# Two-wheel robot car kit, Arduino-compatible

**Who and why**
- For schools and clubs teaching 10 to 15 year olds to program. Pupils build the car, then make it follow a line, avoid obstacles or obey a phone.

**What it must do**
- Drive at 0.5 m/s or more on a flat classroom floor.
- Follow a 20 mm dark line on a pale floor.
- Find a wall up to 2 m away, ahead and 90 degrees to either side, without turning the car.
- Take commands over Bluetooth and programs over USB.
- Stand still at power-on until the pupil starts it.
- Keep its nose down, even when a program throws it from full reverse to full forward.

**Power**
- 7.4 V nominal, rechargeable. 90 minutes of driving per charge.
- Cells come out for charging without tools.

**Limits**
- Fits a storage tray 220 x 145 x 145 mm. Under 550 g.
- Takes a 20 N push of the hand on its deck, and running into a wall at top speed.
- Indoors, dry.

**Must fit**
- Controller in Uno R3 format: 68.6 x 53.3 mm, 3.2 mm holes at (13.97, 2.54), (15.24, 50.8), (66.04, 7.62) and (66.04, 35.56).
- Pupils' own add-ons, on M3 screws.

**Business**
- 1,000 kits a year. A cheap product: schools buy by the class set.
- We are a small robot-kit maker. We can pay for two small moulds and no press tools. Buyers assemble with hand tools.

# The design

Positions are in mm from the floor under the middle of the axle: x forward, y left, z up.

**What the brief turns into**

- Drive: 0.47 kg at 3 m/s² plus 3 % rolling drag needs 1.4 + 0.14 = 1.55 N, or 0.025 N m at each 32 mm wheel radius.
- Hand push over the axle: at the deck's edge one wheel takes 20 × 98 / 113 = 17.3 N, plus 1.8 N of the car's own weight.
- At the drives' rated load the car draws about 1.2 A; steady driving on a flat floor takes less.

**1. Right-angle gear motors inside the walls**

An inline gear motor some 55 long would sit in line with its wheel. Two of them, two walls and two wheels with their gaps come to 110 + 3 + 39 = 152 wide, over the 145 limit. A yellow TT gear motor has its can at right angles to the shaft, so the car is 128 wide over the tyres.

The motor is geared 48:1 and turns 200 rpm at 6 V. Behind a 6 V converter and the motor driver it gets at least 6 - 0.5 = 5.5 V, hence 183 rpm. A 50 mm wheel would reach 0.48 m/s and fail. A 64 mm wheel gives 0.61 m/s unloaded. Stall torque is 0.078 N m against the 0.025 needed for starting.

The push bends the plastic shaft just outside the gearbox: 19.1 N × 12.4 mm / 10.4 mm³ = 23 MPa, about a third of acetal's strength.

**2. One folded sheet as the frame**

Flat plates on pillars would need a bracket for each motor and more for the cells and nose. A folded tray offers all those faces in one piece. In steel of the same thickness it would weigh about 265 g instead of 91 and take the car past 550 g; thinner sheet would leave the M3 threads under three turns. So it is 5052 aluminium, 1.5 thick, folded at 1.5 inside radius.

- The deck's top is at z = 50, with the side walls 89 apart over their outsides.
- The controller lies crosswise on 15 mm standoffs screwed into tapped M3 holes. One hole's centre is only 0.7 from where the rear fold starts, so the deck runs on flat there as an 8 wide tongue.
- Thirteen spare M3 holes take add-ons. Some lie under the controller.

**3. Cells behind the rear wall**

Two protected 18650 cells in series give 7.4 V and 2.6 Ah: 2.6 / 1.2 = 2.2 hours.

- Flat between the motors, the inner shaft ends leave 30.4 and the holder is 41 wide; on edge it would hang to 7.5 above the floor. Ahead of the shafts, its 77 length runs into the pan servo.
- Under the controller it fits on taller standoffs, but then the boards must come off to charge the cells.
- On edge against the rear wall, the cells lift out once a hook-and-loop strap is opened. The side walls run back as fins to x = -57, 4 beyond the strap, and take rear knocks.

The price is weight behind the axle.

**4. A heavy caster to hold the nose down**

I estimate the centre of mass 16 ahead of the axle and 40 high. The nose then lifts above 9.81 × 16 / 40 = 3.9 m/s². A pressed-steel ball caster of 37 g, 77.5 ahead, supplies 28 N mm of the 74 N mm that hold the nose down; a light plastic one would give most of that away.

The motors could push with 2 × 0.078 / 0.032 = 4.9 N, or 10 m/s², if the tyres gripped. The supplied program therefore ramps the wheels at 3 m/s².

A pupil's program may lack the ramp, and a hand may press on the deck's edge, so each side wall reaches down in two skids, 2 clear of the floor.

- The rear one touches at x = -48. It stops the nose when the caster has risen 2 × 77.5 / 48 = 3.2. Lifting it further would take 9.81 × (16 + 48) / 40 = 16 m/s², more than the tyres can grip.
- The front one touches at x = 91, by the nose ear. The line from wheel to skid passes 45 out at the deck's front corner, which is 41.5 out.

**5. Four line sensors on a tilting nose**

At 14 pitch the heads sit at y = ±7 and ±21. On a 20 mm line the inner pair are 3 inside its edges and the outer pair see floor, so a 3 mm drift already shows.

The boards lie on a printed PLA carrier between two ears of the chassis. The heads stand 13.9 above the floor, near the end of their 15 range. The carrier turns on its two M4 screws, and 7 degrees of tilt brings them to 10.

**6. A panning ultrasonic head**

Three fixed modules would cost three sets of wiring and pins. One HC-SR04 on a 9 g servo looks 90 degrees each way.

- The servo's ears lie under the deck. Two M2 screws pass through deck and ears into square nuts, which the case keeps from turning.
- The head weighs about 18 g. Reaching 500 degrees a second in 0.05 s takes about 6.5 kg mm² × 175 rad/s² = 1.1 mN m; the servo gives 45 steadily.
- The servo's 21-tooth spline can set the head up to 360 / 21 / 2 = 8.6 degrees off centre, which would leave a pan of 81.4 on one side. The key screw therefore sits in a slot of the bracket's foot, 8 from the pan axis, and the head turns 9 degrees each way on its horn. Once tight, the screw need resist only 1.1 / 8 = 0.14 N.
- The bracket is 2.5 acrylic, 54.5 wide at the head. Sideways, that width would overlap the controller's front edge by 2, so its neck is 24 wide up to the boards' level.

**7. Electronics and wires**

- The controller carries a plug-in shield with a MOSFET motor driver, a separate servo supply, a buzzer and a socket for the Bluetooth module.
- An L298P driver would drop 1.8 V, and the car would miss 0.5 m/s once the cells fell below about 6.4 V. The MOSFET driver drops at most 0.5 V. Full cells would then give the motors 8.4 - 0.5 = 7.9 V, so a step-down converter ahead of the driver holds them to 6 V, whatever the program does.
- A latch on the shield is off at power-on and cuts motors and servo. A button on the deck turns it over. A 3 A rocker in the left wall is the main switch; with all three drives stalled the car draws 2.8 A at 7.4 V. The converters take more from lower cells, but no more than the 2 + 0.7 A that they give; with 0.27 A for the two regulators that makes 2.97 A at most, just within the 3 A.
- Twelve line-sensor jumpers drop through two slots at the front, run under the deck, rise through a 12.5 hole and loop up behind the controller. The ultrasonic ribbon has slack for the whole pan.

**Making, at 1,000 a year**

- Chassis: laser-cut and folded; holes close to folds drilled afterwards, threads tapped in a jig; tumbled and anodised.
- Rims, 2,000 a year: injection-moulded ABS with 1 degree of draft on the deep walls and no side cores.
- Tyres, 2,000 a year: moulded natural rubber. These two take the whole mould budget.
- Line-sensor carrier: so it is filament-printed, on a flat underside without supports.
- Bracket: laser-cut and bent hot over a form.
- Boards: etched, placed and soldered before packing.
- Bought: gear motors, servo, caster, ultrasonic and Bluetooth modules, holder, cells, switches, jumpers, fasteners.

**Assembly**

1. Screw the standoffs into the deck. Put the servo up through its window and fix it.
2. Screw on the caster, then bolt the motors inside the walls with M3 x 25 screws and lock nuts.
3. Snap in the main switch, screw the holder to the rear wall and connect the two.
4. Tie the line boards in pairs to the carrier and bolt it between the ears.
5. Tie on the button board and thread the wires.
6. Fix the controller with three screws. At the fourth standoff a screw head would foul the pin socket.
7. Plug in the shield, screw the motor and battery leads into its terminals, and plug in the jumpers and Bluetooth module.
8. Screw the bracket to the servo horn, fit the module, centre the servo by hand and screw the head on. Ease both screws in its foot, set it straight, tighten them and plug in its ribbon.
9. Stretch on the tyres, push on the wheels and screw them.
10. Insert the cells and close the strap.

For service, wheels, head and cells come off without disturbing the boards.

**Check against the brief**

The shield's circuit isn't drawn: its driver, converter, fuses and latch stand as specified.

| Target | Verdict |
|---|---|
| 220 x 145 x 145 | Met: 194 x 128 x 128 |
| Under 550 g | Met by estimate: 475 g |
| 0.5 m/s | Met by calculation: about 0.6 at 7.4 V. The motors need 4.6 V for 0.5; with 0.5 lost in the driver and 0.2 in the converter, the cells give that down to 4.6 + 0.5 + 0.2 = 5.3 V, when they are empty |
| 90 minutes | Met by calculation: 2.2 h |
| 7.4 V; cells out without tools | Met |
| 20 mm line | To be tested; tilt the nose if contrast is poor |
| Wall at 2 m, 90 degrees each side | Range to be tested. The head can be set straight on its horn, as 9 degrees of adjustment cover the spline's 8.6; but 90 degrees is the end of the servo's travel, so full travel is to be tested |
| Nose stays down | Met by calculation with the ramp. Missed without it: a full reversal lifts the caster by 3.2 before the rear skids stop it. The line sensors then rise by 2 × 134 / 48 = 5.6 and may lose the line for that moment. This stays open: the shield must do the ramping, out of a pupil's reach, unless the buyer accepts the lift |
| Still at power-on | Not shown yet: the latch is specified to do it, but its circuit must be drawn and tested |
| Bluetooth and USB | Bluetooth to be tested with Android phones. iPhone apps can't use the HC-05's classic serial link; if the buyer wants them, it takes a low-energy module. USB to be tested, as the controller's socket isn't drawn. They share pins: unplug the Bluetooth module to load a program |
| 20 N push | Over the axle to be tested, with the shaft at 23 MPa. Met by calculation at the edges: 74 N mm / 25 mm = 3 N at the deck's rear edge tips the car back, and about 5 N at a front corner tips it over the line from wheel to caster, but only until a skid lands, and the skids stand outside the deck's edges. They may snag on thresholds and mark a soft floor |
| Running into a wall | To be tested: the line boards stick out 8.8 ahead of their carrier and hit first |
| Uno R3 format; M3 add-ons | Met: 68.6 x 53.3 on standoffs at the four given holes; thirteen spare M3 holes |
| Two moulds, no press tools | Met |
| Cheap | Not costed: the kit must be priced at 1,000 a year before release |
| Hand tools | Met for screws, nuts and ties. The motor leads must be soldered before packing, and the main switch's leads need push-on terminals, which aren't in the model yet |
| Indoors, dry | Met: nothing needs a seal there |

Two more weak spots:

- The ultrasonic module looks out 110 above the floor, so low objects close to the nose pass under its beam. If the buyer counts these as obstacles, the nose needs a bumper switch.
- The resettable fuses must open in a stall, at about 1 A for each motor. Fuses that hold 0.5 A are sure to open only from 1 A, so these hold 0.4 A and open from 0.8. Whether they open before a stalled motor overheats is to be tested, also on nearly flat cells, where the stall current falls towards 0.8 A. If they hold, each motor takes 5.5 W and may burn fingers; the shield then needs a timed stall cut-off. The driver then makes 2 × 1 × 0.5 = 1 W of heat, where an L298P would make 3.6 and reach an estimated 120 °C; its temperature is to be tested too.

design.py (build123d, millimetres) builds the pieces and their assembly, and ends with product, the parts list, where each made piece names the folder of its shop programs. Its other words: bodies: what moves as one, the first standing still; joins: how the copies of a body hold; joints: a tree, each at 0 in the pose drawn; couples: gears, screws, belts and cables; rolls: how it runs on the floor; cables: drawn only; order: each copy with the way it comes from, and how far; show: about six seconds of the product at work; along: threaded on before the wire is fixed; in_place: wound, tied or threaded where it sits; yearly: how many are made in a year; spec: the ratings, loads, sizes and flows of such a product; drives: what moves each axis. Part 1 of 3:

FILE: design.py
"""Two-wheel Arduino robot car. x is forward, y the robot's left; the origin lies on the floor under the middle of the axle."""

import math
from collections import namedtuple

from build123d import *


UP = (Align.CENTER, Align.CENTER, Align.MIN)
DOWN = (Align.CENTER, Align.CENTER, Align.MAX)
SIDES = (-1, 1)  # right, left

# Wheels; depths count inward from the outer face
TYRE_R, TYRE_W, TYRE_WALL, TRACK = 32, 15, 2.5, 113
TYRE_SHOULDER_R, CROWN_W, TREAD_DEPTH, TREAD_PITCHES = 31.3, 5.2, 0.7, 30
RIM_R, RIM_WALL, RIM_LIP_R = 26.5, 1.6, 24
BAND_R, TYRE_STRETCH = 30, 0.65  # the band under the tread; bed and beads are moulded over 2 % under their seats
WEB_DEPTH, WEB_T = 3.4, 1.8
RIB_T, RIB_H = 1.2, 4
BOSS_R, BOSS_DEPTH = 7.5, 1.6
HUB_R, HUB_DEPTH, HUB_FLOOR_T, HUB_WELL_R = 4.4, 18.8, 2, 2.4
EGGS, EGG_AT, EGG_R, EGG_TIP_R, EGG_LONG, EGG_DEPTH, EGG_WALL = 8, 15.4, 3.6, 2, 3.6, 9, 1.1
EGG_TURN = 8
MOULD_DRAFT = 1
AXLE_Z = TYRE_R
WHEEL_FACE_Y = (TRACK + TYRE_W) / 2

# Chassis; heights count from the axle
SHEET, BEND_R = 1.5, 1.5
FOLD = SHEET + BEND_R
CHASSIS_W, DECK, SILL, FRONT_X, REAR_X = 89, 18, -12, 85.5, -28
CORNER_RELIEF = 0.75
EAR_X, EAR_R, EAR_BORE, EAR_HOLE, EAR_CIRCLE_R, EAR_HOLES = 101, 12, 8, 4.2, 8, 8
FIN_X, FIN_TOP, FIN_BOTTOM, FIN_SLOPE, FIN_PITCH = -57, 24.2, -1, 24, 8
FIN_ROWS = (17.7, 10, 2.3)  # holes, slot, holes
FIN_HOLE_X, FIN_HOLE = -53.5, 4
SKID, SKID_ROUND = 2 - AXLE_Z, 3  # the side walls reach down to 2 above the floor and catch the car when it tips
REAR_SKID, NOSE_SKID = [(-50, SKID), (-43, SKID)], [(86, SKID), (93, SKID)]
L_SLOT, L_SLOT_W = ((59, 7), (71.3, 7), (71.3, 0)), 4
FLANGE_W, END_WALL_W, REAR_FLANGE_W = 15.5, 85, 46
REAR_TAPER_Z = 6
SIDE_RELIEFS = [(22.5, 44)]
FRONT_RELIEFS = [(-31.5, -15.3), (-6.6, 6.6), (15.3, 31.5)]
REAR_RELIEF = (-38, -33)
TONGUE_W, TONGUE_GAP = 8, 2  # the deck runs on flat under the rear left standoff; the fold and the wall keep clear of it
WIRE_HOLE_X, WIRE_HOLE = 30, 12.5
WIRE_SLOT_X, WIRE_SLOT_Y, WIRE_SLOT_L, WIRE_SLOT_W = 79.2, 23.6, 18.4, 3.4
MOTOR_SLOT = (31.3, 24.3, 23.4)  # x, y, length
CORNER_HOLES, CORNER_HOLE = [(71, s * 35) for s in SIDES], 10
ARROW_X, ARROW_Y, ARROW_L, ARROW_HEAD, ARROW_W = -13, 33.5, 14, 4.5, 2
DECK_SLOTS = [(56, -30, 13), (56, 30, 13), (31, -19, 11), (7, -17.6, 8.5), (-0.5, 0, 23), (-0.5, 16.7, 23)]  # x, y, length
DECK_SLOT_W = 3.2
DECK_BORES, DECK_BORE = [(62, -18), (-9, -18.5), (-9, 6), (-19, 11.7)], 6
SPARE_TAPS = [(80, -5), (80, 0), (80, 5), (72, -12.4), (72, 12.4), (68, -18.6), (68, 18.6), (43, 25.7), (31, -24.8), (24, -39.2), (-1, -18.5), (-1, 6), (-22, -38.5)]
FACE_HOLES = [(24, 10.5, 4), (24, -6, 4), (8, 11.2, 3.2)]  # y to each side, z, diameter
SMILE, SMILE_W = ((9, 3.2), (16, 2.2), (23, 3.8)), 1.8
FLANGE_HOLE_YS, FLANGE_HOLE = (8, 32), 4.2
M3, M3_CLEAR, COUNTERSUNK_HEAD = 3, 3.4, 6.72
DECK_Z, SILL_Z, WALL_Y = AXLE_Z + DECK, AXLE_Z + SILL, CHASSIS_W / 2

# TT gear motor, 48 : 1; its origin is the output axis in the parting plane, the can lies toward +x and the wheel toward +z
GEARBOX_W, GEARBOX_T, GEARBOX_NOSE, GEARBOX_END, GEARBOX_WALL = 22.5, 18.8, -11.3, 25.7, 1.2
MOTOR_BOLT_X, MOTOR_BOLT_PITCH, PEG_X, HOOK_X, LUG_X = 20.5, 17.5, 11.25, 31, -14.3
SHAFT_D, SHAFT_FLATS, SHAFT_OUT = 5.4, 3.7, 9
CRADLE_END, CAN_END, CAP_END, STRAP_END = 37.2, 46, 50.5, 52
CAN_R, CAN_T, CAN_WALL, SPINDLE_D = 10.05, 15, 0.6, 2
TT_MODULE, TT_PINION, TT_CROWN = 0.5, 8, 24
TT_STAGES = [(15, 30), (15, 30), (9, 36)]  # pinion and wheel, from the crown gear to the output
OUTPUT_PIN_D, OUTPUT_PIN_L = 2.5, 21
CASE_SCREWS = [(23.2, -4.9), (23.2, 4.9)]
TAG_AT = (47.5, 4.5)
MOTOR_Y = WALL_Y - SHEET - GEARBOX_T / 2

# 9 g servo; its origin is the output axis at the underside of the ears, and the long end points to +x
SERVO_L, SERVO_W, SERVO_EARS, SERVO_EAR_T, SERVO_HOLE_PITCH, SERVO_WALL = 22.8, 12.2, 32.3, 2.5, 27.8, 0.8
SERVO_HOLE = 2  # the 9 g servo's standard ear hole, which an M2 screw passes
SERVO_AXIS, SERVO_TOP, SERVO_BOTTOM, COLLAR_TOP, COLLAR_R = 6.1, 6.8, -15.9, 10.8, 5.9
SPLINE_D, SPLINE_TEETH, SPLINE_TOP = 4.8, 21, 13.8
SERVO_STAGES = [(0.2, 9, 47), (0.25, 10, 38), (0.3, 8, 32), (0.4, 7, 23)]  # module, pinion, wheel
SERVO_PIN_X, SERVO_MOTOR_X, SERVO_PLATE, SERVO_LEAD_Z = 6, 11.6, 1.5, -12
HORN_TOP, HORN_ARM_T, HORN_REACH = 14.8, 1.8, 18
HORN_HOLE_YS, HORN_PILOT = (5.5, 8, 10.5), 1.5  # the horn's holes take the servo's own tapping screws
SERVO_SEAMS = (-1.2, -11)
SERVO_MID = SERVO_L / 2 - SERVO_AXIS
PAN_X, SERVO_Z = 51.7, DECK_Z - SHEET - SERVO_EAR_T
SERVO_SCREW_XS = [PAN_X + SERVO_MID + s * SERVO_HOLE_PITCH / 2 for s in SIDES]
WINDOW_L, WINDOW_W = 23.6, 12.8

# Sensor bracket; its origin is the pan axis under the foot
ACRYLIC, BRACKET_BEND_R, BRACKET_X = 2.5, 2.5, 13.1
NECK_W, HEAD_W, CREST_W = 24, 54.5, 32.5
NECK_TOP, CHEEK_BOTTOM, CHEEK_TOP, CREST = 20.5, 37, 58.3, 67
NECK_SLOT_Y, NECK_SLOT_W, NECK_SLOT_ZS = 4.7, 4, (22, 35)
FOOT_BACK, FOOT_HOLE_Y, FOOT_HOLE, FOOT_SLOT = 11, HORN_HOLE_YS[1], 2.6, (5, 2.6, 12)
KEY_SLOT = (4.8, 2.3)  # on the left, for the screw that clamps the foot to the horn; it lets the head turn 9 degrees each way
TAIL_SLOT = (11.5, 3)  # clears the solder joints of the module's header
EYE_Z, EYE_HOLE, BROW_W, BROW_TOP = 49.2, 18, 15, 62.7
FOOT_Z = SERVO_Z + HORN_TOP

# HC-SR04 ultrasonic module; its origin is the middle of the board's front, and it looks along +z
SONAR_L, SONAR_W, SONAR_T, SONAR_HOLES = 45, 20, 1.2, (42, 17)
TRANSDUCER_D, TRANSDUCER_H, TRANSDUCER_PITCH, MESH_D = 16, 12, 26, 12.6
SONAR_PIN_Y, SONAR_PIN_RISE, SONAR_TAIL = -8.5, 4, 1.5

# Pressed-steel ball caster, 20 high; its origin is the face that lies under the front flange
CASTER_X, CASTER_BALL, CASTER_HOLE_Y, CASTER_HOLE = 77.5, 15, 20, 4
CASTER_BASE_T, CASTER_BASE_R, CASTER_EAR_R = 1.4, 16, 4
CUP_R, CUP_H, CUP_WALL, CASTER_PLAY = 12, 16, 0.7, 0.2
BALL_DROP = SILL_Z - CASTER_BALL / 2

# Line sensor mount; its origin is the axis of its two screws
MOUNT_W, MOUNT_T, MOUNT_TOP, MOUNT_BACK, MOUNT_FRONT, MOUNT_CORNER = CHASSIS_W - 2 * SHEET, 5, -3, 3.5, 27, 6
LUG_R, LUG_T, LUG_HOLE = 5, 4, 4.4
TAIL_GROOVES = [(6, 3), (20.6, 5.4)]  # x and width of the room for solder tails
MOUNT_Z = AXLE_Z - EAR_CIRCLE_R

# Wires, and cable ties 2.5 x 100
JUMPER_D, LEAD_D, SERVO_LEAD_D = 1.4, 1.3, 1.1
TIE_W, TIE_T, TIE_HOLE = 2.5, 0.9, 3.2
MOTOR_TIE_X = 44
BUTTON_TIE_HOLES = [(52, -39), (54, -18.2)]

# Battery holder for two 18650 cells; its origin is the middle of its back
HOLDER_L, HOLDER_W, HOLDER_H, HOLDER_FLOOR, HOLDER_WALL = 77, 41, 18, 1.5, 1.3
HOLDER_SIDE_H, HOLDER_DIP, HOLDER_SEAM = 15, (6, 1), 2
HOLDER_FOOT_L, HOLDER_FOOT_W, HOLDER_FOOT_H, HOLDER_FOOT_X = 24, 27, 2.5, 21.5  # two ribbed feet lie flat on the rear wall
FINGER_NOTCH_X, FINGER_NOTCH_L, FINGER_NOTCH_H = -19, 16, 8
CELL_D, CELL_L, CELL_PITCH = 18.4, 68, 19.6  # protected cells
HOLDER_HOLES, HOLDER_SCREW_SINK = [(s * 18, 0) for s in SIDES], 0.3  # between the cells
HOLDER_Y, HOLDER_Z = -3.5, 37  # its leads leave between its left end and the fin
CELL_AXIS = HOLDER_FLOOR + CELL_D / 2
STRAP_W, STRAP_T, STRAP_LAP = 16, 1.2, 20  # it passes between the feet

# Main switch, a rocker 15 x 10.5 in the left wall; its origin is the middle of its rim's underside
ROCKER_AT, ROCKER_CUT = (61, -4), (13.5, 8.5)
ROCKER_L, ROCKER_W, ROCKER_RIM, ROCKER_DEPTH, ROCKER_TILT = 15, 10.5, 1.5, 10.5, 11
ROCKER_TAB_XS, ROCKER_TAB_W, ROCKER_TAB_L = (0, 5), 2.8, 6

# Circuit boards and their connectors
PCB, PITCH, PIN, BAR, PIN_OUT, TAIL, CLIPPED_TAIL = 1.6, 2.54, 0.64, 2.5, 6, 2.6, 2.1
CONTACT = PIN - 0.02  # the opening in which a socket, plug or bar grips a pin
SOCKET_H, SOCKET_DEPTH, STACK_PIN, ANGLED_RISE, ANGLED_BACK = 8.5, 7.4, 15, 4.6, 1.5
PLUG_W, PLUG_L, LONG_PLUG_L = 2.4, 12, 14
TERMINAL_PITCH, TERMINAL_H, TERMINAL_FRONT, TERMINAL_BACK, TERMINAL_MOUTH = 5, 10, 3.8, 3.7, 3.6
BUZZER_D, BUZZER_H, BUZZER_PITCH = 12, 9.4, 7.6
SWITCH_W, SWITCH_H, SWITCH_TOP, SWITCH_TRAVEL = 6, 3.5, 5, 0.25
STANDOFF, STANDOFF_AF, STUD, STANDOFF_THREAD = 15, 5.5, 6, 8
CONTROLLER_Z = DECK_Z + STANDOFF
SHIELD_Z = CONTROLLER_Z + SOCKET_H - SOCKET_DEPTH + STACK_PIN  # pushed home: its pins stand on the sockets' floors
RADIO_W, RADIO_L, RADIO_T, RADIO_STAND, RADIO_PAD = 16, 37, 1.2, 4, 1.6
LINE_L, LINE_W, LINE_X, LINE_HOLE_X, HEAD_X, LINE_BOARDS = 31.5, 13.8, 105.3, 7.3, 28.6, 4
LINE_YS = [(k - (LINE_BOARDS - 1) / 2) * 14 for k in range(LINE_BOARDS)]
LINE_Z = MOUNT_Z + MOUNT_TOP
BUTTON_L, BUTTON_W, BUTTON_AT, BUTTON_PAD = 18.5, 15, (48, -28.4), 1.5
BUTTON_HOLES, BUTTON_HOLE = [(13.5, s * 5.4) for s in SIDES], 2
BUTTON_Z = DECK_Z + BUTTON_PAD


def uno(u, v):
    """A point of the Arduino Uno R3 drawing (u from the USB end, v from the power side) on the robot, where the board lies crosswise."""
    return round(v - 26.8, 2), round(33.5 - u, 2)


def row(count, pitch=PITCH, y=0):
    return [((k - (count - 1) / 2) * pitch, y) for k in range(count)]


UNO_OUTLINE = [uno(*p) for p in [(0, 0), (66.04, 0), (66.04, 2.54), (68.58, 5.08), (68.58, 37.85), (66.04, 40.39), (66.04, 53.34), (0, 53.34)]]
UNO_HOLES, UNO_HOLE = [uno(66.04, 7.62), uno(66.04, 35.56), uno(13.97, 2.54), uno(15.24, 50.8)], 3.2

Leaded = namedtuple("Leaded", "x y turn pins drill under", defaults=[False])  # a through-hole part on or under its board; pins in the order of their numbers, seen from the part's side
CONTROLLER_PARTS = {
    "low digital": Leaded(*uno(54.61, 50.8), 90, row(8), 1),
    "high digital": Leaded(*uno(30.23, 50.8), 90, row(10), 1),
    "analogue": Leaded(*uno(57.15, 2.54), 90, row(6), 1),
    "power": Leaded(*uno(36.83, 2.54), 90, row(8), 1),
    "programming": Leaded(*uno(64.9, 27.94), 180, [(x, s * PITCH / 2) for x, _ in row(3) for s in SIDES], 1),  # pin 1 is the inner one toward the digital sockets
    "spare analogue": Leaded(*uno(57.15, 5.08), 90, row(6), 1),
    "spare grid": Leaded(*uno(62.36, 18.8), 90, [p for y, _ in row(3) for p in row(4, y=y)], 1),
}
ANALOGUE_X, ANALOGUE_Y = -13.8, uno(57.15, 0)[1]
SHIELD_PARTS = {
    "low digital": CONTROLLER_PARTS["low digital"],
    "high digital": Leaded(*uno(32.77, 50.8), 90, row(8), 1),
    "analogue": CONTROLLER_PARTS["analogue"],
    "power": Leaded(*uno(39.37, 2.54), 90, row(6), 1),
    "signal row": Leaded(ANALOGUE_X - PITCH, ANALOGUE_Y, 90, row(6), 1),
    "5 V row": Leaded(ANALOGUE_X, ANALOGUE_Y, 90, row(6), 1),
    "ground row": Leaded(ANALOGUE_X + PITCH, ANALOGUE_Y, 90, row(6), 1),
    "button": Leaded(-6.5, -21.5, 90, row(3), 1),
    "sonar": Leaded(9.3, -6, 90, row(4), 1),
    "servo": Leaded(17.2, 13.6, 90, row(3), 1),
    "spare": Leaded(18.8, -17, 90, row(5), 1),
    "radio": Leaded(7.4, -21.8, 0, row(4), 1),
    "second radio": Leaded(-0.9, -29.5, 0, row(6, 2, -1) + row(6, 2, 1), 0.8),
    "motor socket": Leaded(-4.6, 18.8, 0, row(4), 1),
    "motors": Leaded(-4.9, 27.6, 180, row(4, TERMINAL_PITCH), 1.3),
    "battery": Leaded(21.8, 26.6, 90, row(2, TERMINAL_PITCH), 1.3),
    "buzzer": Leaded(16.4, 2.9, 90, row(2, BUZZER_PITCH), 1),
    "spare supply": Leaded(-12.4, -32.4, 0, row(2, 6.3), 1.1),
}
LINE_PARTS = {
    "header": Leaded(1.7, 0, 90, row(3), 1),
    "trimmer": Leaded(16.3, -2.6, 90, [(-PITCH, -PITCH / 2), (0, PITCH / 2), (PITCH, -PITCH / 2)], 0.8),
    "head": Leaded(HEAD_X, 0, 90, [(x, s * PITCH / 2) for x, _ in row(2, 5.5)[::-1] for s in (1, -1)], 0.8, under=True),  # TCRT5000: anode and cathode at the chamfered end, collector, emitter
    "spare": Leaded(HEAD_X, 0, 90, row(2, 9.2, -PITCH / 2) + row(2, 9.2, PITCH / 2), 0.7),
}
BUTTON_PARTS = {
    "header": Leaded(1.7, 0, 90, row(3), 1),
    "switch": Leaded(10.2, 0, 90, row(2, 6.5, -2.25) + row(2, 6.5, 2.25), 1),
    "spare": Leaded(17, 0, 90, row(2, 7.6), 1),
}
FLIP = Rot(180, 0, 0)


def seat(part):
    """Where a leaded part stands on its board, or hangs under it."""
    place = Location((part.x, part.y, 0), (0, 0, part.turn))
    return place * FLIP if part.under else place * Pos(0, 0, PCB)


def pads(part):
    """Its pins in the board's coordinates."""
    return [tuple((seat(part) * Pos(*p)).position)[:2] for p in part.pins]


# ---------------------------------------------------------------- chassis

DECK_BACK, DECK_FRONT, DECK_SIDE = REAR_X + FOLD, FRONT_X - FOLD, WALL_Y - FOLD  # where the folds begin
WALL_TOP, WALL_BOTTOM = DECK - FOLD, SILL + FOLD
DECK_TAPS = UNO_HOLES + SPARE_TAPS
DECK_DRILLS = [(CORNER_HOLES, CORNER_HOLE), (BUTTON_TIE_HOLES, TIE_HOLE)]  # too near a fold to be cut in the flat
REAR_TAPS = [(HOLDER_Y - along, HOLDER_Z - AXLE_Z + up) for along, up in HOLDER_HOLES]
CASTER_TAPS = [(CASTER_X, s * CASTER_HOLE_Y) for s in SIDES]
TONGUE_Y = UNO_HOLES[2][1]


def between(start, end, reliefs):
    """The stretches of a fold that its relief slots leave."""
    ends = [start + CORNER_RELIEF, *(v for slot in reliefs for v in slot), end - CORNER_RELIEF]
    return list(zip(ends[::2], ends[1::2]))


SIDE_FOLDS = between(DECK_BACK, DECK_FRONT, SIDE_RELIEFS)
FRONT_FOLDS = between(-DECK_SIDE, DECK_SIDE, FRONT_RELIEFS)
REAR_FOLDS = between(-DECK_SIDE, TONGUE_Y - TONGUE_W / 2 - TONGUE_GAP, [REAR_RELIEF])


def deck_sketch():
    """The flat of the deck in x and y, without its drilled holes."""
    with BuildSketch() as deck:
        with Locations(((DECK_BACK + DECK_FRONT) / 2, 0)):
            Rectangle(DECK_FRONT - DECK_BACK, 2 * DECK_SIDE)
        with Locations(*[(x, s * DECK_SIDE) for x in (DECK_BACK, DECK_FRONT) for s in SIDES]):
            Circle(CORNER_RELIEF, mode=Mode.SUBTRACT)
        with Locations((DECK_BACK, TONGUE_Y)):
            RectangleRounded(2 * FOLD, TONGUE_W, 1.5)
        with Locations((PAN_X + SERVO_MID, 0)):  # window for a 9 g servo
            RectangleRounded(WINDOW_L, WINDOW_W, 0.4, mode=Mode.SUBTRACT)
            SlotCenterToCenter(SERVO_HOLE_PITCH, 2.4, mode=Mode.SUBTRACT)
            with Locations((5.4, 4.5)):  # a notch for a lead
                Circle(3.6, mode=Mode.SUBTRACT)
        with Locations((WIRE_HOLE_X, 0)):
            Circle(WIRE_HOLE / 2, mode=Mode.SUBTRACT)
        with Locations(*[(WIRE_SLOT_X, s * WIRE_SLOT_Y) for s in SIDES]):
            SlotOverall(WIRE_SLOT_L, WIRE_SLOT_W, rotation=90, mode=Mode.SUBTRACT)
        with Locations(MOTOR_SLOT[:2]):
            SlotOverall(MOTOR_SLOT[2], DECK_SLOT_W, rotation=90, mode=Mode.SUBTRACT)
        for x, y, length in DECK_SLOTS:
            with Locations((x, y)):
                SlotOverall(length, DECK_SLOT_W, mode=Mode.SUBTRACT)
        with Locations(*DECK_BORES):
            Circle(DECK_BORE / 2, mode=Mode.SUBTRACT)
        neck, half = ARROW_L - ARROW_HEAD, ARROW_W / 2
        with Locations(*[(ARROW_X, s * ARROW_Y) for s in SIDES]):
            Polygon((0, -half), (neck, -half), (neck, -ARROW_W), (ARROW_L, 0), (neck, ARROW_W), (neck, half), (0, half), align=None, mode=Mode.SUBTRACT)
    return deck.sketch


def side_wall_sketch(side):
    """A side wall in x and z, with its ear, fin and skids."""
    back, front, run = SIDE_FOLDS[0][0], SIDE_FOLDS[-1][1], 1 / math.tan(math.radians(FIN_SLOPE))
    with BuildSketch() as wall:
        Polygon((back, WALL_TOP), (back, EAR_R), (FIN_X + (FIN_TOP - EAR_R) * run, EAR_R), (FIN_X, FIN_TOP), (FIN_X, FIN_BOTTOM),
                *REAR_SKID, (FIN_X + (FIN_BOTTOM - SILL) * run, SILL), (NOSE_SKID[0][0] - 3, SILL), *NOSE_SKID,
                (EAR_X + EAR_CIRCLE_R, -EAR_CIRCLE_R), (EAR_X, EAR_R), (front, EAR_R), (front, WALL_TOP), align=None)
        fillet(wall.vertices().group_by(Axis.X)[0], 2.2)
        fillet([v for v in wall.vertices() if abs(v.Y - SKID) < 0.01], SKID_ROUND)
        fillet([v for v in wall.vertices() if abs(v.Y - EAR_R) < 0.01 and min(abs(v.X - back), abs(v.X - front)) < 0.01], SHEET / 2)
        with Locations((EAR_X, 0)):
            Circle(EAR_R)
            Circle(EAR_BORE / 2, mode=Mode.SUBTRACT)
            with PolarLocations(EAR_CIRCLE_R, EAR_HOLES):
                Circle(EAR_HOLE / 2, mode=Mode.SUBTRACT)
        with Locations(*[Location((FIN_HOLE_X, z), -FIN_SLOPE) for z in FIN_ROWS[::2]]):
            with Locations(*[(k * FIN_PITCH, 0) for k in range(3)]):
                Circle(FIN_HOLE / 2, mode=Mode.SUBTRACT)
        with Locations(Location((FIN_HOLE_X, FIN_ROWS[1]), -FIN_SLOPE)):
            SlotCenterPoint((FIN_PITCH, 0), (0, 0), FIN_HOLE, mode=Mode.SUBTRACT)
        for a, b in zip(L_SLOT, L_SLOT[1:]):
            SlotCenterPoint(((a[0] + b[0]) / 2, (a[1] + b[1]) / 2), b, L_SLOT_W, mode=Mode.SUBTRACT)
        Circle(4, mode=Mode.SUBTRACT)  # for a TT gear motor: shaft, peg, screws and strap hook
        with Locations((PEG_X, 0)):
            Circle(2.25, mode=Mode.SUBTRACT)
        with Locations(*[(MOTOR_BOLT_X, s * MOTOR_BOLT_PITCH / 2) for s in SIDES]):
            Circle(M3_CLEAR / 2, mode=Mode.SUBTRACT)
        with Locations((HOOK_X, 0)):
            SlotOverall(7, 4.6, mode=Mode.SUBTRACT)
        if side > 0:
            with Locations(ROCKER_AT):  # for the main switch
                Rectangle(*ROCKER_CUT, mode=Mode.SUBTRACT)
    return wall.sketch


def front_wall_sketch():
    """The front wall in y and z, without its drilled holes."""
    top, half = FRONT_FOLDS[-1][1], END_WALL_W / 2
    with BuildSketch() as wall:
        Polygon((-top, WALL_TOP), (-half, EAR_R), (-half, WALL_BOTTOM), (half, WALL_BOTTOM), (half, EAR_R), (top, WALL_TOP), align=None)
        for s in SIDES:
            SlotArc(Edge.make_three_point_arc(*[(s * y, z) for y, z in SMILE]), SMILE_W, mode=Mode.SUBTRACT)
    return wall.sketch


def rear_wall_sketch():
    """The rear wall in y and z; it tapers so that it clears the fins in the blank"""
    right, left, foot, step = REAR_FOLDS[0][0], REAR_FOLDS[-1][1], REAR_FLANGE_W / 2, WALL_TOP - TONGUE_GAP
    with BuildSketch() as wall:
        Polygon((right, WALL_TOP), (right, REAR_TAPER_Z), (-foot, WALL_BOTTOM + 3), (-foot, WALL_BOTTOM), (foot, WALL_BOTTOM), (foot, step), (left, step), (left, WALL_TOP), align=None)
        fillet([v for v in wall.vertices() if abs(v.Y - step) < 0.01], 1)
    return wall.sketch


def flange_sketch(root, way, width, hole_ys):
    """A flange in x and y that turns inward from the fold at root"""
    reach = FLANGE_W - FOLD
    with BuildSketch() as flange:
        with Locations((root + way * reach / 2, 0)):
            Rectangle(reach, width)
        fillet(flange.vertices().group_by(Axis.X)[0 if way < 0 else -1], 3)
        with Locations(*[(root + way * 5.5, s * y) for y in hole_ys for s in SIDES]):
            Circle(FLANGE_HOLE / 2, mode=Mode.SUBTRACT)
    return flange.sketch


def front_flange_sketch():
    return flange_sketch(DECK_FRONT, -1, END_WALL_W, FLANGE_HOLE_YS)


def rear_flange_sketch():
    return flange_sketch(DECK_BACK, 1, REAR_FLANGE_W, FLANGE_HOLE_YS[:1])


def fold_sketch(across, up):
    """The section of a fold about its centre, in the quarter that the two signs give."""
    with BuildSketch() as fold:
        Circle(FOLD)
        Circle(BEND_R, mode=Mode.SUBTRACT)
        with Locations((across * FOLD / 2, up * FOLD / 2)):
            Rectangle(FOLD, FOLD, mode=Mode.INTERSECT)
    return fold.sketch


def make_chassis():
    deck, sides, front, rear = deck_sketch(), {s: side_wall_sketch(s) for s in SIDES}, front_wall_sketch(), rear_wall_sketch()
    flanges = [front_flange_sketch(), rear_flange_sketch()]
    folds = {(a, u): fold_sketch(a, u) for a in SIDES for u in SIDES}
    with BuildPart() as chassis:
        extrude(Plane.XY.offset(DECK) * deck, SHEET, dir=(0, 0, -1))
        for s in SIDES:
            for x0, x1 in SIDE_FOLDS:
                extrude(Plane.YZ.offset(x0) * Pos(s * DECK_SIDE, WALL_TOP) * folds[s, 1], x1 - x0, dir=(1, 0, 0))
            extrude(Plane.XZ.offset(-s * WALL_Y) * sides[s], SHEET, dir=(0, -s, 0))
        for way, root, wall, spans, width, flange in ((1, DECK_FRONT, front, FRONT_FOLDS, END_WALL_W, flanges[0]), (-1, DECK_BACK, rear, REAR_FOLDS, REAR_FLANGE_W, flanges[1])):
            for y0, y1 in spans:
                extrude(Plane.XZ.offset(-y0) * Pos(root, WALL_TOP) * folds[way, 1], y1 - y0, dir=(0, 1, 0))
            extrude(Plane.YZ.offset(root + way * BEND_R) * wall, SHEET, dir=(way, 0, 0))
            extrude(Plane.XZ * Pos(root, WALL_BOTTOM) * folds[way, -1], width / 2, both=True)
            extrude(Plane.XY.offset(SILL) * flange, SHEET, dir=(0, 0, 1))
        with Locations(*[(x, y, DECK) for x, y in DECK_TAPS]):
            Hole(M3 / 2, SHEET + 0.5)
        with Locations(*[Location((REAR_X, y, z), (0, -90, 0)) for y, z in REAR_TAPS]):
            Hole(M3 / 2, SHEET + 0.5)
        with Locations(*[Location((x, y, SILL), (180, 0, 0)) for x, y in CASTER_TAPS]):
            Hole(M3 / 2, SHEET + 0.5)
        for places, d in DECK_DRILLS:
            with Locations(*[(x, y, DECK) for x, y in places]):
                Hole(d / 2, SHEET + 0.5)
        for y, z, d in FACE_HOLES:
            with Locations(*[Location((FRONT_X, s * y, z), (0, 90, 0)) for s in SIDES]):
                Hole(d / 2, SHEET + 0.5)
    return chassis.part


# ---------------------------------------------------------------- wheels and caster

SLOPE = math.tan(math.radians(MOULD_DRAFT))
SHAFT_END_DEPTH = WHEEL_FACE_Y - (MOTOR_Y + GEARBOX_T / 2 + SHAFT_OUT)
HUB_FLOOR_DEPTH = SHAFT_END_DEPTH - HUB_FLOOR_T
BAND_DEPTH = TYRE_WALL + RIM_WALL  # the rim's parting line


def egg_sketch(grow=0):
    """One opening of the rim, its point toward the hub."""
    flank = (EGG_LONG**2 + EGG_R**2 - EGG_TIP_R**2) / (2 * (EGG_R - EGG_TIP_R))
    tip, r = Vector(EGG_AT - EGG_LONG, 0), EGG_R + grow
    meets = [tip + (tip - Vector(EGG_AT, -s * (flank - EGG_R))).normalized() * (EGG_TIP_R + grow) for s in SIDES]
    with BuildSketch() as egg:
        with BuildLine():
            ThreePointArc((EGG_AT, -r), (EGG_AT + r, 0), (EGG_AT, r))
            TangentArc((EGG_AT, r), meets[1], tangent=(-1, 0))
            ThreePointArc(meets[1], tip - Vector(EGG_TIP_R + grow, 0), meets[0])
            TangentArc((EGG_AT, -r), meets[0], tangent=(-1, 0))
        make_face()
    return egg.sketch


def egg_prism(top, grow, depth):
    """The egg from z = top down to -depth, narrowing by the draft."""
    with BuildPart() as prism:
        loft([Pos(0, 0, top) * egg_sketch(grow + (top + depth) * SLOPE), Pos(0, 0, -depth) * egg_sketch(grow)], ruled=True)
    return prism.part


def shaft_sketch(play=0):
    """The two-flat shaft of a TT gear motor."""
    with BuildSketch() as shaft:
        Circle((SHAFT_D + play) / 2)
        Rectangle(SHAFT_FLATS + play, 2 * SHAFT_D, mode=Mode.INTERSECT)
    return shaft.sketch


def make_rim():
    skirt, under, bore = TYRE_W - TYRE_WALL, WEB_DEPTH + WEB_T, RIM_R - RIM_WALL
    lean, long_lean = (skirt - BAND_DEPTH) * SLOPE, (TYRE_W - BAND_DEPTH) * SLOPE
    collar, opening = egg_prism(-WEB_DEPTH - 0.5, EGG_WALL, EGG_DEPTH), egg_prism(0, 0, EGG_DEPTH)
    socket = [Pos(0, 0, -SHAFT_END_DEPTH) * shaft_sketch(), Pos(0, 0, -HUB_DEPTH) * shaft_sketch(0.15)]
    with BuildPart() as rib:
        with BuildSketch(Plane.YZ.offset(HUB_R - 0.6)):
            with Locations((0, -WEB_DEPTH)):
                Trapezoid(RIB_T, RIB_H, 90 - MOULD_DRAFT, rotation=180, align=(Align.CENTER, Align.MIN))
        extrude(amount=bore - HUB_R + 1.2)
    with BuildPart() as rim:
        with BuildSketch(Plane.XZ) as section:
            Polygon((HUB_WELL_R + 0.15, -BOSS_DEPTH), (BOSS_R, -BOSS_DEPTH), (BOSS_R + 0.6, -WEB_DEPTH), (RIM_LIP_R - 2.8, -WEB_DEPTH), (RIM_LIP_R - 2, -2.3),  # dish
                    (RIM_LIP_R - 0.4, -2.1), (RIM_LIP_R, 0), (RIM_R, 0), (RIM_R, -TYRE_WALL),  # lip
                    (BAND_R, -TYRE_WALL), (BAND_R, -BAND_DEPTH), (BAND_R - lean, -skirt), (BAND_R - 1.5 + lean, -skirt), (BAND_R - 1.5, -BAND_DEPTH),  # band
                    (RIM_R + 0.1, -BAND_DEPTH), (RIM_R + 0.1 - long_lean, -TYRE_W), (bore + long_lean, -TYRE_W), (bore, -BAND_DEPTH),  # barrel
                    (RIM_LIP_R - 1.4, -BAND_DEPTH), (RIM_LIP_R - 2.2, -under), (BOSS_R - 0.7, -under), (BOSS_R - 1.3, -BOSS_DEPTH - WEB_T),
                    (HUB_R, -BOSS_DEPTH - WEB_T), (HUB_R - 0.25, -HUB_DEPTH), (1.2, -HUB_DEPTH), (1.2, -HUB_FLOOR_DEPTH), (HUB_WELL_R, -HUB_FLOOR_DEPTH), align=None)  # hub
            fillet([v for v in section.vertices() if v.Y > -BOSS_DEPTH - 0.01], 0.5)
            fillet([v for v in section.vertices() if -under - 0.01 < v.Y < 0.01 - WEB_DEPTH and v.X < BAND_R - 1], 0.4)
        revolve(axis=Axis.Z)
        with PolarLocations(0, EGGS, EGG_TURN):
            add([collar, rib.part])
            add(opening, mode=Mode.SUBTRACT)
        fillet([e for e in rim.edges() if abs(e.center().Z + WEB_DEPTH) < 0.01 and e.geom_type != GeomType.LINE and e.length < 4 * EGG_R and abs((e @ 0.5).length - EGG_AT) < EGG_LONG + EGG_TIP_R], 0.5)
        loft(socket, ruled=True, mode=Mode.SUBTRACT)
        chamfer(rim.faces().sort_by(Axis.Z)[0].inner_wires()[0].edges(), 0.4)
    return rim.part


def tread_sketch():
    """The grooves of one shoulder block, x round the tyre and y out from the edge of the crown."""
    pitch, out = 2 * math.pi * TYRE_R / TREAD_PITCHES, TYRE_W / 2 - CROWN_W / 2 + 1
    with BuildSketch() as tread:
        Polygon((-0.6, out), (-0.6, 0.5), (-1.3, -1.5), (-0.7, -1.5), (0.6, 0.5), (0.6, out), align=None)
        with Locations((pitch / 2, out)):
            RectangleRounded(3.3, 2 * (out - 1.7), 0.7)
            RectangleRounded(2.1, 2 * (out - 2.3), 0.3, mode=Mode.SUBTRACT)
        with Locations((0, out + 10)):
            Rectangle(20, 20, mode=Mode.SUBTRACT)
    return tread.sketch


def make_tyre():
    half, crown, lip = TYRE_W / 2, CROWN_W / 2, TYRE_W / 2 - TYRE_WALL
    bead, bed = RIM_R - TYRE_STRETCH, BAND_R - TYRE_STRETCH
    camber = math.degrees(math.atan2(TYRE_R - TYRE_SHOULDER_R, half - crown))
    floor = Plane((TYRE_R - TREAD_DEPTH, 0, crown), x_dir=(0, 1, 0), z_dir=(1, 0, 0)).rotated((0, -camber, 0))
    grooves = extrude(floor * tread_sketch(), 2, dir=floor.z_dir)
    with BuildPart() as tyre:
        with BuildSketch(Plane.XZ) as section:
            Polygon((bead, -half), (TYRE_SHOULDER_R, -half), (TYRE_R, -crown), (TYRE_R, crown), (TYRE_SHOULDER_R, half), (bead, half),
                    (bead, lip), (bed, lip), (bed, -lip), (bead, -lip), align=None)
            fillet([v for v in section.vertices() if abs(v.X - TYRE_SHOULDER_R) < 0.01], 0.5)
            with Locations(*[(TYRE_R, z) for z in (-crown, 0, crown)]):
                Rectangle(2 * TREAD_DEPTH - 0.4, 0.6, mode=Mode.SUBTRACT)
        revolve(axis=Axis.Z)
        with PolarLocations(0, TREAD_PITCHES):
            add([grooves, Rot(180, 0, 0) * grooves], mode=Mode.SUBTRACT)
    return tyre.part


def make_caster_housing():
    """Bought: a cup whose lip keeps the ball, crimped to a two-eared base."""
    ball_r, side = CASTER_BALL / 2, math.acos((CASTER_BASE_R - CASTER_EAR_R) / CASTER_HOLE_Y)
    with BuildPart() as housing:
        with BuildSketch(Plane.XZ) as cup:
            Rectangle(CUP_R, CUP_H, align=(Align.MIN, Align.MAX))
            fillet(cup.vertices().sort_by_distance((CUP_R, -CUP_H))[0], 4.5)
            with BuildSketch(mode=Mode.SUBTRACT) as room:
                Rectangle(CUP_R - CUP_WALL, CUP_H - CUP_WALL, align=(Align.MIN, Align.MAX))
                fillet(room.vertices().sort_by_distance((CUP_R, -CUP_H))[0], 4.5 - CUP_WALL)
            with Locations((0, -BALL_DROP)):
                Circle(ball_r + CASTER_PLAY, mode=Mode.SUBTRACT)
            Rectangle(ball_r - 2.5, BALL_DROP - ball_r + 2, align=(Align.MIN, Align.MAX))
            with Locations((0, -BALL_DROP)):
                Circle(ball_r + 0.02, mode=Mode.SUBTRACT)
        revolve(axis=Axis.Z)
        with BuildSketch():
            Circle(CASTER_BASE_R)
            with Locations(*[(0, s * CASTER_HOLE_Y) for s in SIDES]):
                Circle(CASTER_EAR_R)
            for s in SIDES:
                corners = [(r * math.sin(side), s * (y + r * math.cos(side))) for r, y in ((CASTER_BASE_R, 0), (CASTER_EAR_R, CASTER_HOLE_Y))]
                Polygon(*(corners + [(-x, y) for x, y in corners[::-1]])[::s], align=None)
            with Locations(*[(0, s * CASTER_HOLE_Y) for s in SIDES]):
                Circle(CASTER_HOLE / 2, mode=Mode.SUBTRACT)
        extrude(amount=-CASTER_BASE_T)
    return housing.part


def make_ball():
    with BuildPart() as ball:
        Sphere(CASTER_BALL / 2)
    return ball.part


# ---------------------------------------------------------------- sensor bracket and line sensor mount

BRACKET_FOLD = ACRYLIC + BRACKET_BEND_R
FOOT_FRONT = BRACKET_X - BRACKET_FOLD


def foot_sketch():
    """The bracket's foot in x and y."""
    centre = NECK_W / 2 - FOOT_BACK
    with BuildSketch() as foot:
        with BuildLine():
            Polyline((centre, -NECK_W / 2), (FOOT_FRONT, -NECK_W / 2), (FOOT_FRONT, NECK_W / 2), (centre, NECK_W / 2))
            ThreePointArc((centre, NECK_W / 2), (-FOOT_BACK, 0), (centre, -NECK_W / 2))
        make_face()
        Circle(1.2, mode=Mode.SUBTRACT)
        with Locations((0, -FOOT_HOLE_Y)):
            Circle(FOOT_HOLE / 2, mode=Mode.SUBTRACT)
        with Locations((0, FOOT_HOLE_Y)):
            SlotOverall(*KEY_SLOT, mode=Mode.SUBTRACT)
        with Locations((FOOT_SLOT[0], 0)):
            RectangleRounded(*FOOT_SLOT[1:], 0.5, mode=Mode.SUBTRACT)
    return foot.sketch


def face_sketch():
    """The bracket's upright in y and z, cut for an HC-SR04."""
    edge = [(NECK_W / 2, BRACKET_FOLD), (NECK_W / 2, NECK_TOP), (HEAD_W / 2, CHEEK_BOTTOM), (HEAD_W / 2, CHEEK_TOP), (CREST_W / 2, CREST)]
    with BuildSketch() as face:
        Polygon(*edge, *[(-y, z) for y, z in edge[::-1]], align=None)
        fillet([v for v in face.vertices() if v.Y > BRACKET_FOLD + 1], 1)
        with Locations((0, EYE_Z)):
            with GridLocations(TRANSDUCER_PITCH, 1, 2, 1):
                Circle(EYE_HOLE / 2, mode=Mode.SUBTRACT)
            with GridLocations(*SONAR_HOLES, 2, 2):
                Circle(1, mode=Mode.SUBTRACT)
        with Locations((0, EYE_Z + SONAR_PIN_Y)):
            SlotOverall(*TAIL_SLOT, mode=Mode.SUBTRACT)
        with Locations((0, BROW_TOP)):  # clears the crystal
            RectangleRounded(BROW_W, 9, 4, align=(Align.CENTER, Align.MAX), mode=Mode.SUBTRACT)
        with Locations(*[(s * NECK_SLOT_Y, sum(NECK_SLOT_ZS) / 2) for s in SIDES]):
            RectangleRounded(NECK_SLOT_W, NECK_SLOT_ZS[1] - NECK_SLOT_ZS[0], 0.6, mode=Mode.SUBTRACT)
    return face.sketch


def make_sensor_bracket():
    foot, face = foot_sketch(), face_sketch()
    with BuildPart() as bracket:
        extrude(foot, ACRYLIC, dir=(0, 0, 1))
        with BuildSketch(Plane.XZ):
            with Locations((FOOT_FRONT, BRACKET_FOLD)):
                Circle(BRACKET_FOLD)
                Circle(BRACKET_BEND_R, mode=Mode.SUBTRACT)
                Rectangle(BRACKET_FOLD, BRACKET_FOLD, align=(Align.MIN, Align.MAX), mode=Mode.INTERSECT)
        extrude(amount=NECK_W / 2, both=True)
        extrude(Plane.YZ.offset(BRACKET_X) * face, ACRYLIC, dir=(-1, 0, 0))
    return bracket.part


def make_sensor_mount():
    bottom, half, toe = MOUNT_TOP - MOUNT_T, MOUNT_W / 2, MOUNT_FRONT - MOUNT_CORNER
    touch = math.atan2(MOUNT_TOP, toe) + math.acos(LUG_R / math.hypot(toe, MOUNT_TOP))  # where the gusset leaves the lug's round
    with BuildPart() as mount:
        with BuildSketch(Plane.XY.offset(bottom)):
            Polygon((MOUNT_BACK, -half), (toe, -half), (MOUNT_FRONT, MOUNT_CORNER - half), (MOUNT_FRONT, half - MOUNT_CORNER), (toe, half), (MOUNT_BACK, half), align=None)
        extrude(amount=MOUNT_T)
        for s in SIDES:
            with BuildSketch(Plane.XZ.offset(s * (half - LUG_T / 2))):
                Circle(LUG_R)
                Polygon((-LUG_R, 0), (-LUG_R, bottom), (toe, bottom), (toe, MOUNT_TOP), (LUG_R * math.cos(touch), LUG_R * math.sin(touch)), align=None)
                Circle(LUG_HOLE / 2, mode=Mode.SUBTRACT)
            extrude(amount=LUG_T / 2, both=True)
        for x, width in TAIL_GROOVES:
            with Locations((x, 0, MOUNT_TOP)):
                Box(width, LINE_YS[-1] - LINE_YS[0] + 11.5, 1.6, align=DOWN, mode=Mode.SUBTRACT)
        with Locations(*[(LINE_X + LINE_HOLE_X - EAR_X, y, MOUNT_TOP) for y in LINE_YS]):  # for the ties
            Hole(TIE_HOLE / 2 + 0.2)
    return mount.part


# ---------------------------------------------------------------- bare circuit boards


def bare_board(outline, holes, hole, parts):
    with BuildPart() as board:
        with BuildSketch():
            Polygon(*outline, align=None)
            with Locations(*holes):
                Circle(hole / 2, mode=Mode.SUBTRACT)
            for part in parts.values():
                with Locations(*pads(part)):
                    Circle(part.drill / 2, mode=Mode.SUBTRACT)
        extrude(amount=PCB)
    return board.part


LINE_OUTLINE = [(0, -LINE_W / 2), (LINE_L, -LINE_W / 2), (LINE_L, LINE_W / 2), (0, LINE_W / 2)]
BUTTON_OUTLINE = [(0, -BUTTON_W / 2), (BUTTON_L, -BUTTON_W / 2), (BUTTON_L, BUTTON_W / 2), (0, BUTTON_W / 2)]


def make_controller_board():
    return bare_board(UNO_OUTLINE, UNO_HOLES, UNO_HOLE, CONTROLLER_PARTS)


def make_motor_shield():
    return bare_board(UNO_OUTLINE, UNO_HOLES, UNO_HOLE, SHIELD_PARTS)


def make_line_board():
    return bare_board(LINE_OUTLINE, [(LINE_HOLE_X, 0)], TIE_HOLE, LINE_PARTS)


def make_button_board():
    return bare_board(BUTTON_OUTLINE, BUTTON_HOLES, BUTTON_HOLE, BUTTON_PARTS)


# ---------------------------------------------------------------- bought: gear motor and servo, with their trains


def gear_sketch(module, teeth, shift=0, gap_at=None, tooth_at=0):
    """Involute teeth of 20 degrees with a moulded gear's backlash; a tooth, or a gap, points along the given angle."""
    pressure, pitch_r = math.radians(20), module * teeth / 2
    base, tip, root = pitch_r * math.cos(pressure), pitch_r + module * (0.85 + shift), pitch_r - module * (1.15 - shift)
    involute = lambda a: math.tan(a) - a
    half = lambda r: (math.pi / 2 + 2 * shift * math.tan(pressure) - 0.12) / teeth + involute(pressure) - involute(math.acos(min(base / r, 1)))
    first = math.radians(tooth_at) if gap_at is None else math.radians(gap_at) + math.pi / teeth
    at = lambda k, r, side: Vector(r * math.cos(a := first + 2 * math.pi * k / teeth + side * half(r)), r * math.sin(a))
    flank, edges = (root, (max(root, base) + tip) / 2, tip), []
    for k in range(teeth):
        edges += [Edge.make_three_point_arc(*[at(k, r, -1) for r in flank]), Edge.make_line(at(k, tip, -1), at(k, tip, 1)),
                  Edge.make_three_point_arc(*[at(k, r, 1) for r in flank[::-1]]), Edge.make_line(at(k, root, 1), at(k + 1, root, -1))]
    return Face(Wire(edges))


def shift_of(pinion):
    """The profile shift that keeps a small pinion from undercut; its wheel has the opposite."""
    return 0.4 if pinion < 12 else 0.1


def compound_gear(wheel, wheel_zs, pinion, pinion_zs, hub_zs, bore):
    with BuildPart() as gear:
        for teeth, (z0, z1) in ((wheel, wheel_zs), (pinion, pinion_zs)):
            extrude(Pos(0, 0, z0) * teeth, z1 - z0, dir=(0, 0, 1))
        with Locations((0, 0, hub_zs[0])):
            Cylinder(0.7 * bore, hub_zs[1] - hub_zs[0], align=UP)
        Hole(bore / 2)
    return gear.part


def can_sketch(r, thick):
    with BuildSketch() as can:
        Circle(r)
        Rectangle(2 * r, thick, mode=Mode.INTERSECT)
    return can.sketch

def make_gearbox_half(side):
    """side 1 lies against the chassis and has the peg."""
    half, mid, length = GEARBOX_T / 2, (GEARBOX_NOSE + GEARBOX_END) / 2, GEARBOX_END - GEARBOX_NOSE
    cradle, seat_ = can_sketch(GEARBOX_W / 2 - 0.1, CAN_T + 2), can_sketch(CAN_R, CAN_T)
    bolts = [(MOTOR_BOLT_X, s * MOTOR_BOLT_PITCH / 2) for s in SIDES]
    with BuildPart() as housing:
        with BuildSketch() as outline:
            with Locations((mid, 0)):
                Rectangle(length, GEARBOX_W)
            fillet(outline.vertices().group_by(Axis.X)[0], 5)
        extrude(amount=half, both=True)
        chamfer(housing.edges().group_by(Axis.Z)[0] + housing.edges().group_by(Axis.Z)[-1], 0.4)
        with BuildSketch():  # the gear room, less the screw bosses
            with Locations((mid, 0)):
                RectangleRounded(length - 2 * GEARBOX_WALL, GEARBOX_W - 2 * GEARBOX_WALL, 3.8)
            with Locations(*bolts):
                Circle(2.4, mode=Mode.SUBTRACT)
            with Locations(*CASE_SCREWS):
                Circle(1.9, mode=Mode.SUBTRACT)
        extrude(amount=half - GEARBOX_WALL, both=True, mode=Mode.SUBTRACT)
        extrude(Plane.YZ.offset(GEARBOX_END) * cradle, CRADLE_END - GEARBOX_END)
        extrude(Plane.YZ.offset(GEARBOX_END) * seat_, CRADLE_END - GEARBOX_END, mode=Mode.SUBTRACT)
        with Locations(Location((GEARBOX_END, 0, 0), (0, 90, 0))):
            Cylinder(3.1, 4, mode=Mode.SUBTRACT)
        with Locations((LUG_X + 0.4, 0, 0)):
            Box(6.2, 5.4, 2.6)
        with Locations((HOOK_X, 0, side * (CAN_T / 2 + 2))):
            Box(2.5, 3, 2.2)
        if side > 0:
            with Locations((PEG_X, 0, half)):
                Cylinder(2, 1.4, align=UP)
        with Locations(*bolts, (LUG_X, 0)):
            Hole(M3 / 2 + 0.05)
        Hole(SHAFT_D / 2 + 0.05)
        with Locations((PEG_X, 0, 0)):
            Cylinder(SPINDLE_D / 2, GEARBOX_T - 0.6, mode=Mode.SUBTRACT)
        with Locations(*[(x, y, -half) for x, y in CASE_SCREWS]):
            Cylinder(1, 14, align=UP, mode=Mode.SUBTRACT)
            Cylinder(1.6, 1.2, align=UP, mode=Mode.SUBTRACT)
        split(bisect_by=Plane.XY, keep=Keep.TOP if side > 0 else Keep.BOTTOM)
    return housing.part


def make_gearbox_pin_and_screws():
    with BuildPart() as steel:
        with Locations((PEG_X, 0, 0)):
            Cylinder(SPINDLE_D / 2, GEARBOX_T - 0.6)
        with Locations(*[(x, y, -GEARBOX_T / 2) for x, y in CASE_SCREWS]):
            Cylinder(1, 14, align=UP)
            Cylinder(1.6, 1.2, align=UP)
    return steel.part


def make_motor_can():
    outside, inside = can_sketch(CAN_R, CAN_T), can_sketch(CAN_R - CAN_WALL, CAN_T - 2 * CAN_WALL)
    with BuildPart() as can:
        extrude(Plane.YZ.offset(GEARBOX_END) * outside, CAN_END - GEARBOX_END)
        extrude(Plane.YZ.offset(GEARBOX_END + CAN_WALL) * inside, CAN_END - GEARBOX_END, mode=Mode.SUBTRACT)
        with Locations(Location((GEARBOX_END, 0, 0), (0, -90, 0))):  # front bush
            Cylinder(3, 1.6, align=UP)
            Cylinder(SPINDLE_D / 2 + 0.02, 4, mode=Mode.SUBTRACT)
    return can.part


def make_motor_magnets():
    inside = can_sketch(CAN_R - CAN_WALL, CAN_T - 2 * CAN_WALL)
    with BuildPart() as magnets:
        with BuildSketch(Plane.YZ.offset(GEARBOX_END + 3)):
            add(inside)
            Circle(6.7, mode=Mode.SUBTRACT)
            Rectangle(8, CAN_T, mode=Mode.SUBTRACT)
        extrude(amount=12)
    return magnets.part


def make_motor_end_cap():
    outside, inside = can_sketch(CAN_R, CAN_T), can_sketch(CAN_R - 1.5, CAN_T - 3)
    with BuildPart() as cap:
        extrude(Plane.YZ.offset(CAN_END) * outside, CAP_END - CAN_END)
        fillet(cap.faces().sort_by(Axis.X)[-1].edges(), 1.2)
        extrude(Plane.YZ.offset(CAN_END) * inside, CAP_END - CAN_END - 1.5, mode=Mode.SUBTRACT)
        with Locations(Location((CAP_END, 0, 0), (0, 90, 0))):  # rear bush
            Cylinder(4.5, STRAP_END - CAP_END, align=UP)
            Cylinder(SPINDLE_D / 2 + 0.02, 6, mode=Mode.SUBTRACT)
    return cap.part


def make_motor_tags():
    with BuildPart() as tags:
        with Locations(*[(TAG_AT[0], s * TAG_AT[1], -CAN_T / 2) for s in SIDES]):
            Box(0.4, 2.2, 2, align=DOWN)
    return tags.part


def make_motor_strap():
    inner = CAN_T / 2 + 1
    with BuildPart() as strap:
        with BuildSketch(Plane.XZ):
            with Locations((STRAP_END, 0)):
                with Locations((0.8, 0)):
                    RectangleRounded(40, 2 * inner + 1.6, 2, align=(Align.MAX, Align.CENTER))
                RectangleRounded(42, 2 * inner, 1.2, align=(Align.MAX, Align.CENTER), mode=Mode.SUBTRACT)
        extrude(amount=3, both=True)
        split(bisect_by=Plane.YZ.offset(HOOK_X - 3))
        with Locations((HOOK_X + 0.2, 0, 0)):
            Box(2.9, 3.4, 2 * GEARBOX_T, mode=Mode.SUBTRACT)
    return strap.part


def make_motor_armature():
    with BuildPart() as armature:
        with BuildSketch(Plane.YZ.offset(GEARBOX_END + 5)):  # three wound poles
            Circle(6.4)
            with PolarLocations(5.5, 3):
                Rectangle(5, 1.4, mode=Mode.SUBTRACT)
        extrude(amount=9)
        for x0, x1, r in ((PEG_X + 4.5, STRAP_END - 0.3, SPINDLE_D / 2), (GEARBOX_END + CAN_WALL + 0.1, CAP_END - 1.6, 2), (GEARBOX_END + 3, GEARBOX_END + 16, 4.5)):
            with Locations(Location((x0, 0, 0), (0, 90, 0))):
                Cylinder(r, x1 - x0, align=UP)
    return armature.part


def make_motor_pinion():
    teeth = gear_sketch(TT_MODULE, TT_PINION, tooth_at=-90)
    with BuildPart() as pinion:
        with BuildSketch(Plane.YZ.offset(PEG_X + 4.5)):
            add(teeth)
            Circle(SPINDLE_D / 2, mode=Mode.SUBTRACT)
        extrude(amount=4.5)
    return pinion.part


def make_crown_gear():
    radius, pitch_z, count = TT_MODULE * TT_CROWN / 2, -TT_MODULE * TT_PINION / 2, TT_STAGES[0][0]
    pinion = gear_sketch(TT_MODULE, count, shift_of(count), tooth_at=180)
    with BuildPart() as gear:
        with Locations((0, 0, -4.4)):
            Cylinder(radius + 0.7, 1.8, align=UP)
        with BuildPart(mode=Mode.PRIVATE) as tooth:
            with BuildSketch(Plane.YZ.offset(radius - 0.3)):
                Polygon((-0.48, pitch_z - 0.65), (0.48, pitch_z - 0.65), (0.14, pitch_z + 0.3), (-0.14, pitch_z + 0.3), align=None)
            extrude(amount=0.9)
        with PolarLocations(0, TT_CROWN, 180 / TT_CROWN):
            add(tooth.part)
        extrude(Pos(0, 0, -4.4) * pinion, 3.7, dir=(0, 0, -1))
        with Locations((0, 0, -3)):
            Cylinder(2, 5.6, align=UP)
        Hole(SPINDLE_D / 2 + 0.03)
    return gear.part


def make_second_gear():
    (driver, wheel), (pinion, _) = TT_STAGES[:2]
    return compound_gear(gear_sketch(TT_MODULE, wheel, -shift_of(driver), gap_at=0), (-6.9, -5), gear_sketch(TT_MODULE, pinion, shift_of(pinion), tooth_at=0), (-5, 4.8), (-6.9, 4.8), OUTPUT_PIN_D + 0.06)


def make_third_gear():
    (driver, wheel), (pinion, _) = TT_STAGES[1:]
    return compound_gear(gear_sketch(TT_MODULE, wheel, -shift_of(driver), gap_at=180), (2.7, 4.6), gear_sketch(TT_MODULE, pinion, shift_of(pinion), tooth_at=180), (4.6, 8.1), (2.7, 8.1), SPINDLE_D + 0.06)


def make_shaft_end():
    """A collar, a journal and a flatted end, pressed on the output pin."""
    half, flats = GEARBOX_T / 2, shaft_sketch()
    with BuildPart() as end:
        with Locations((0, 0, 7.55)):
            Cylinder(3.4, 1.1)
        with Locations((0, 0, half - 0.5)):
            Cylinder(SHAFT_D / 2, 2)
        extrude(Pos(0, 0, half) * flats, SHAFT_OUT, dir=(0, 0, 1))
        with Locations((0, 0, half + SHAFT_OUT)):
            Hole(0.85, 7)
        Cylinder(OUTPUT_PIN_D / 2, OUTPUT_PIN_L, mode=Mode.SUBTRACT)
    return end.part


def make_output_shaft():
    """The wheel's end of the shaft, in one moulding with the last gear."""
    (driver, wheel), end = TT_STAGES[2], make_shaft_end()
    teeth = gear_sketch(TT_MODULE, wheel, -shift_of(driver), gap_at=0)
    with BuildPart() as shaft:
        add(end)
        extrude(Pos(0, 0, 4.9) * teeth, 2.6, dir=(0, 0, 1))
        Cylinder(OUTPUT_PIN_D / 2, OUTPUT_PIN_L, mode=Mode.SUBTRACT)
    return shaft.part


def make_output_pin():
    """Steel: it carries the second gear and joins the two shaft ends, which grip its knurls"""
    with BuildPart() as pin:
        Cylinder(OUTPUT_PIN_D / 2, OUTPUT_PIN_L)
    return pin.part


def make_servo_case():
    with BuildPart() as case:
        with BuildSketch(Plane.XY.offset(SERVO_BOTTOM)):
            with Locations((SERVO_MID, 0)):
                RectangleRounded(SERVO_L, SERVO_W, 0.8)
        extrude(amount=SERVO_TOP - SERVO_BOTTOM)
        fillet(case.faces().sort_by(Axis.Z)[-1].edges(), 0.4)
        with BuildSketch():
            with Locations((SERVO_MID, 0)):
                RectangleRounded(SERVO_EARS, SERVO_W, 1)
                with GridLocations(SERVO_HOLE_PITCH, 1, 2, 1):
                    Circle(SERVO_HOLE / 2, mode=Mode.SUBTRACT)
        extrude(amount=SERVO_EAR_T)
        with BuildSketch(*[Plane.XY.offset(z) for z in SERVO_SEAMS]):  # where lid, body and base meet
            with Locations((SERVO_MID, 0)):
                Rectangle(SERVO_L + 1, SERVO_W + 1)
                RectangleRounded(SERVO_L - 0.3, SERVO_W - 0.3, 0.65, mode=Mode.SUBTRACT)
        extrude(amount=0.2, mode=Mode.SUBTRACT)
        for wall, mode in ((0, Mode.ADD), (0.7, Mode.SUBTRACT)):  # collar and the idler's cover
            with BuildSketch(Plane.XY.offset(SERVO_TOP - 1)):
                Circle(COLLAR_R - wall)
                with Locations((SERVO_PIN_X, 0)):
                    Circle(2.8 - wall)
            extrude(amount=COLLAR_TOP - SERVO_TOP + 1 - 1.5 * wall, mode=mode)
        for z0, z1 in ((SERVO_BOTTOM + SERVO_WALL, SERVO_PLATE), (SERVO_PLATE + SERVO_WALL, SERVO_TOP - SERVO_WALL)):
            with Locations((SERVO_MID, 0, z0)):
                Box(SERVO_L - 2 * SERVO_WALL, SERVO_W - 2 * SERVO_WALL, z1 - z0, align=UP, mode=Mode.SUBTRACT)
        with Locations((0, 0, COLLAR_TOP)):
            Hole(SPLINE_D / 2 + 0.05, 2)
        with Locations((0, 0, SERVO_PLATE), (SERVO_MOTOR_X, 0, SERVO_PLATE)):
            Cylinder(0.8, 3, mode=Mode.SUBTRACT)
        with Locations((SERVO_PIN_X, 0, SERVO_PLATE)):
            Cylinder(0.5, COLLAR_TOP - SERVO_PLATE - 0.5, align=UP, mode=Mode.SUBTRACT)
        with Locations((-SERVO_AXIS, 0, SERVO_LEAD_Z)):
            Box(3, 4, 1.6, mode=Mode.SUBTRACT)
    return case.part
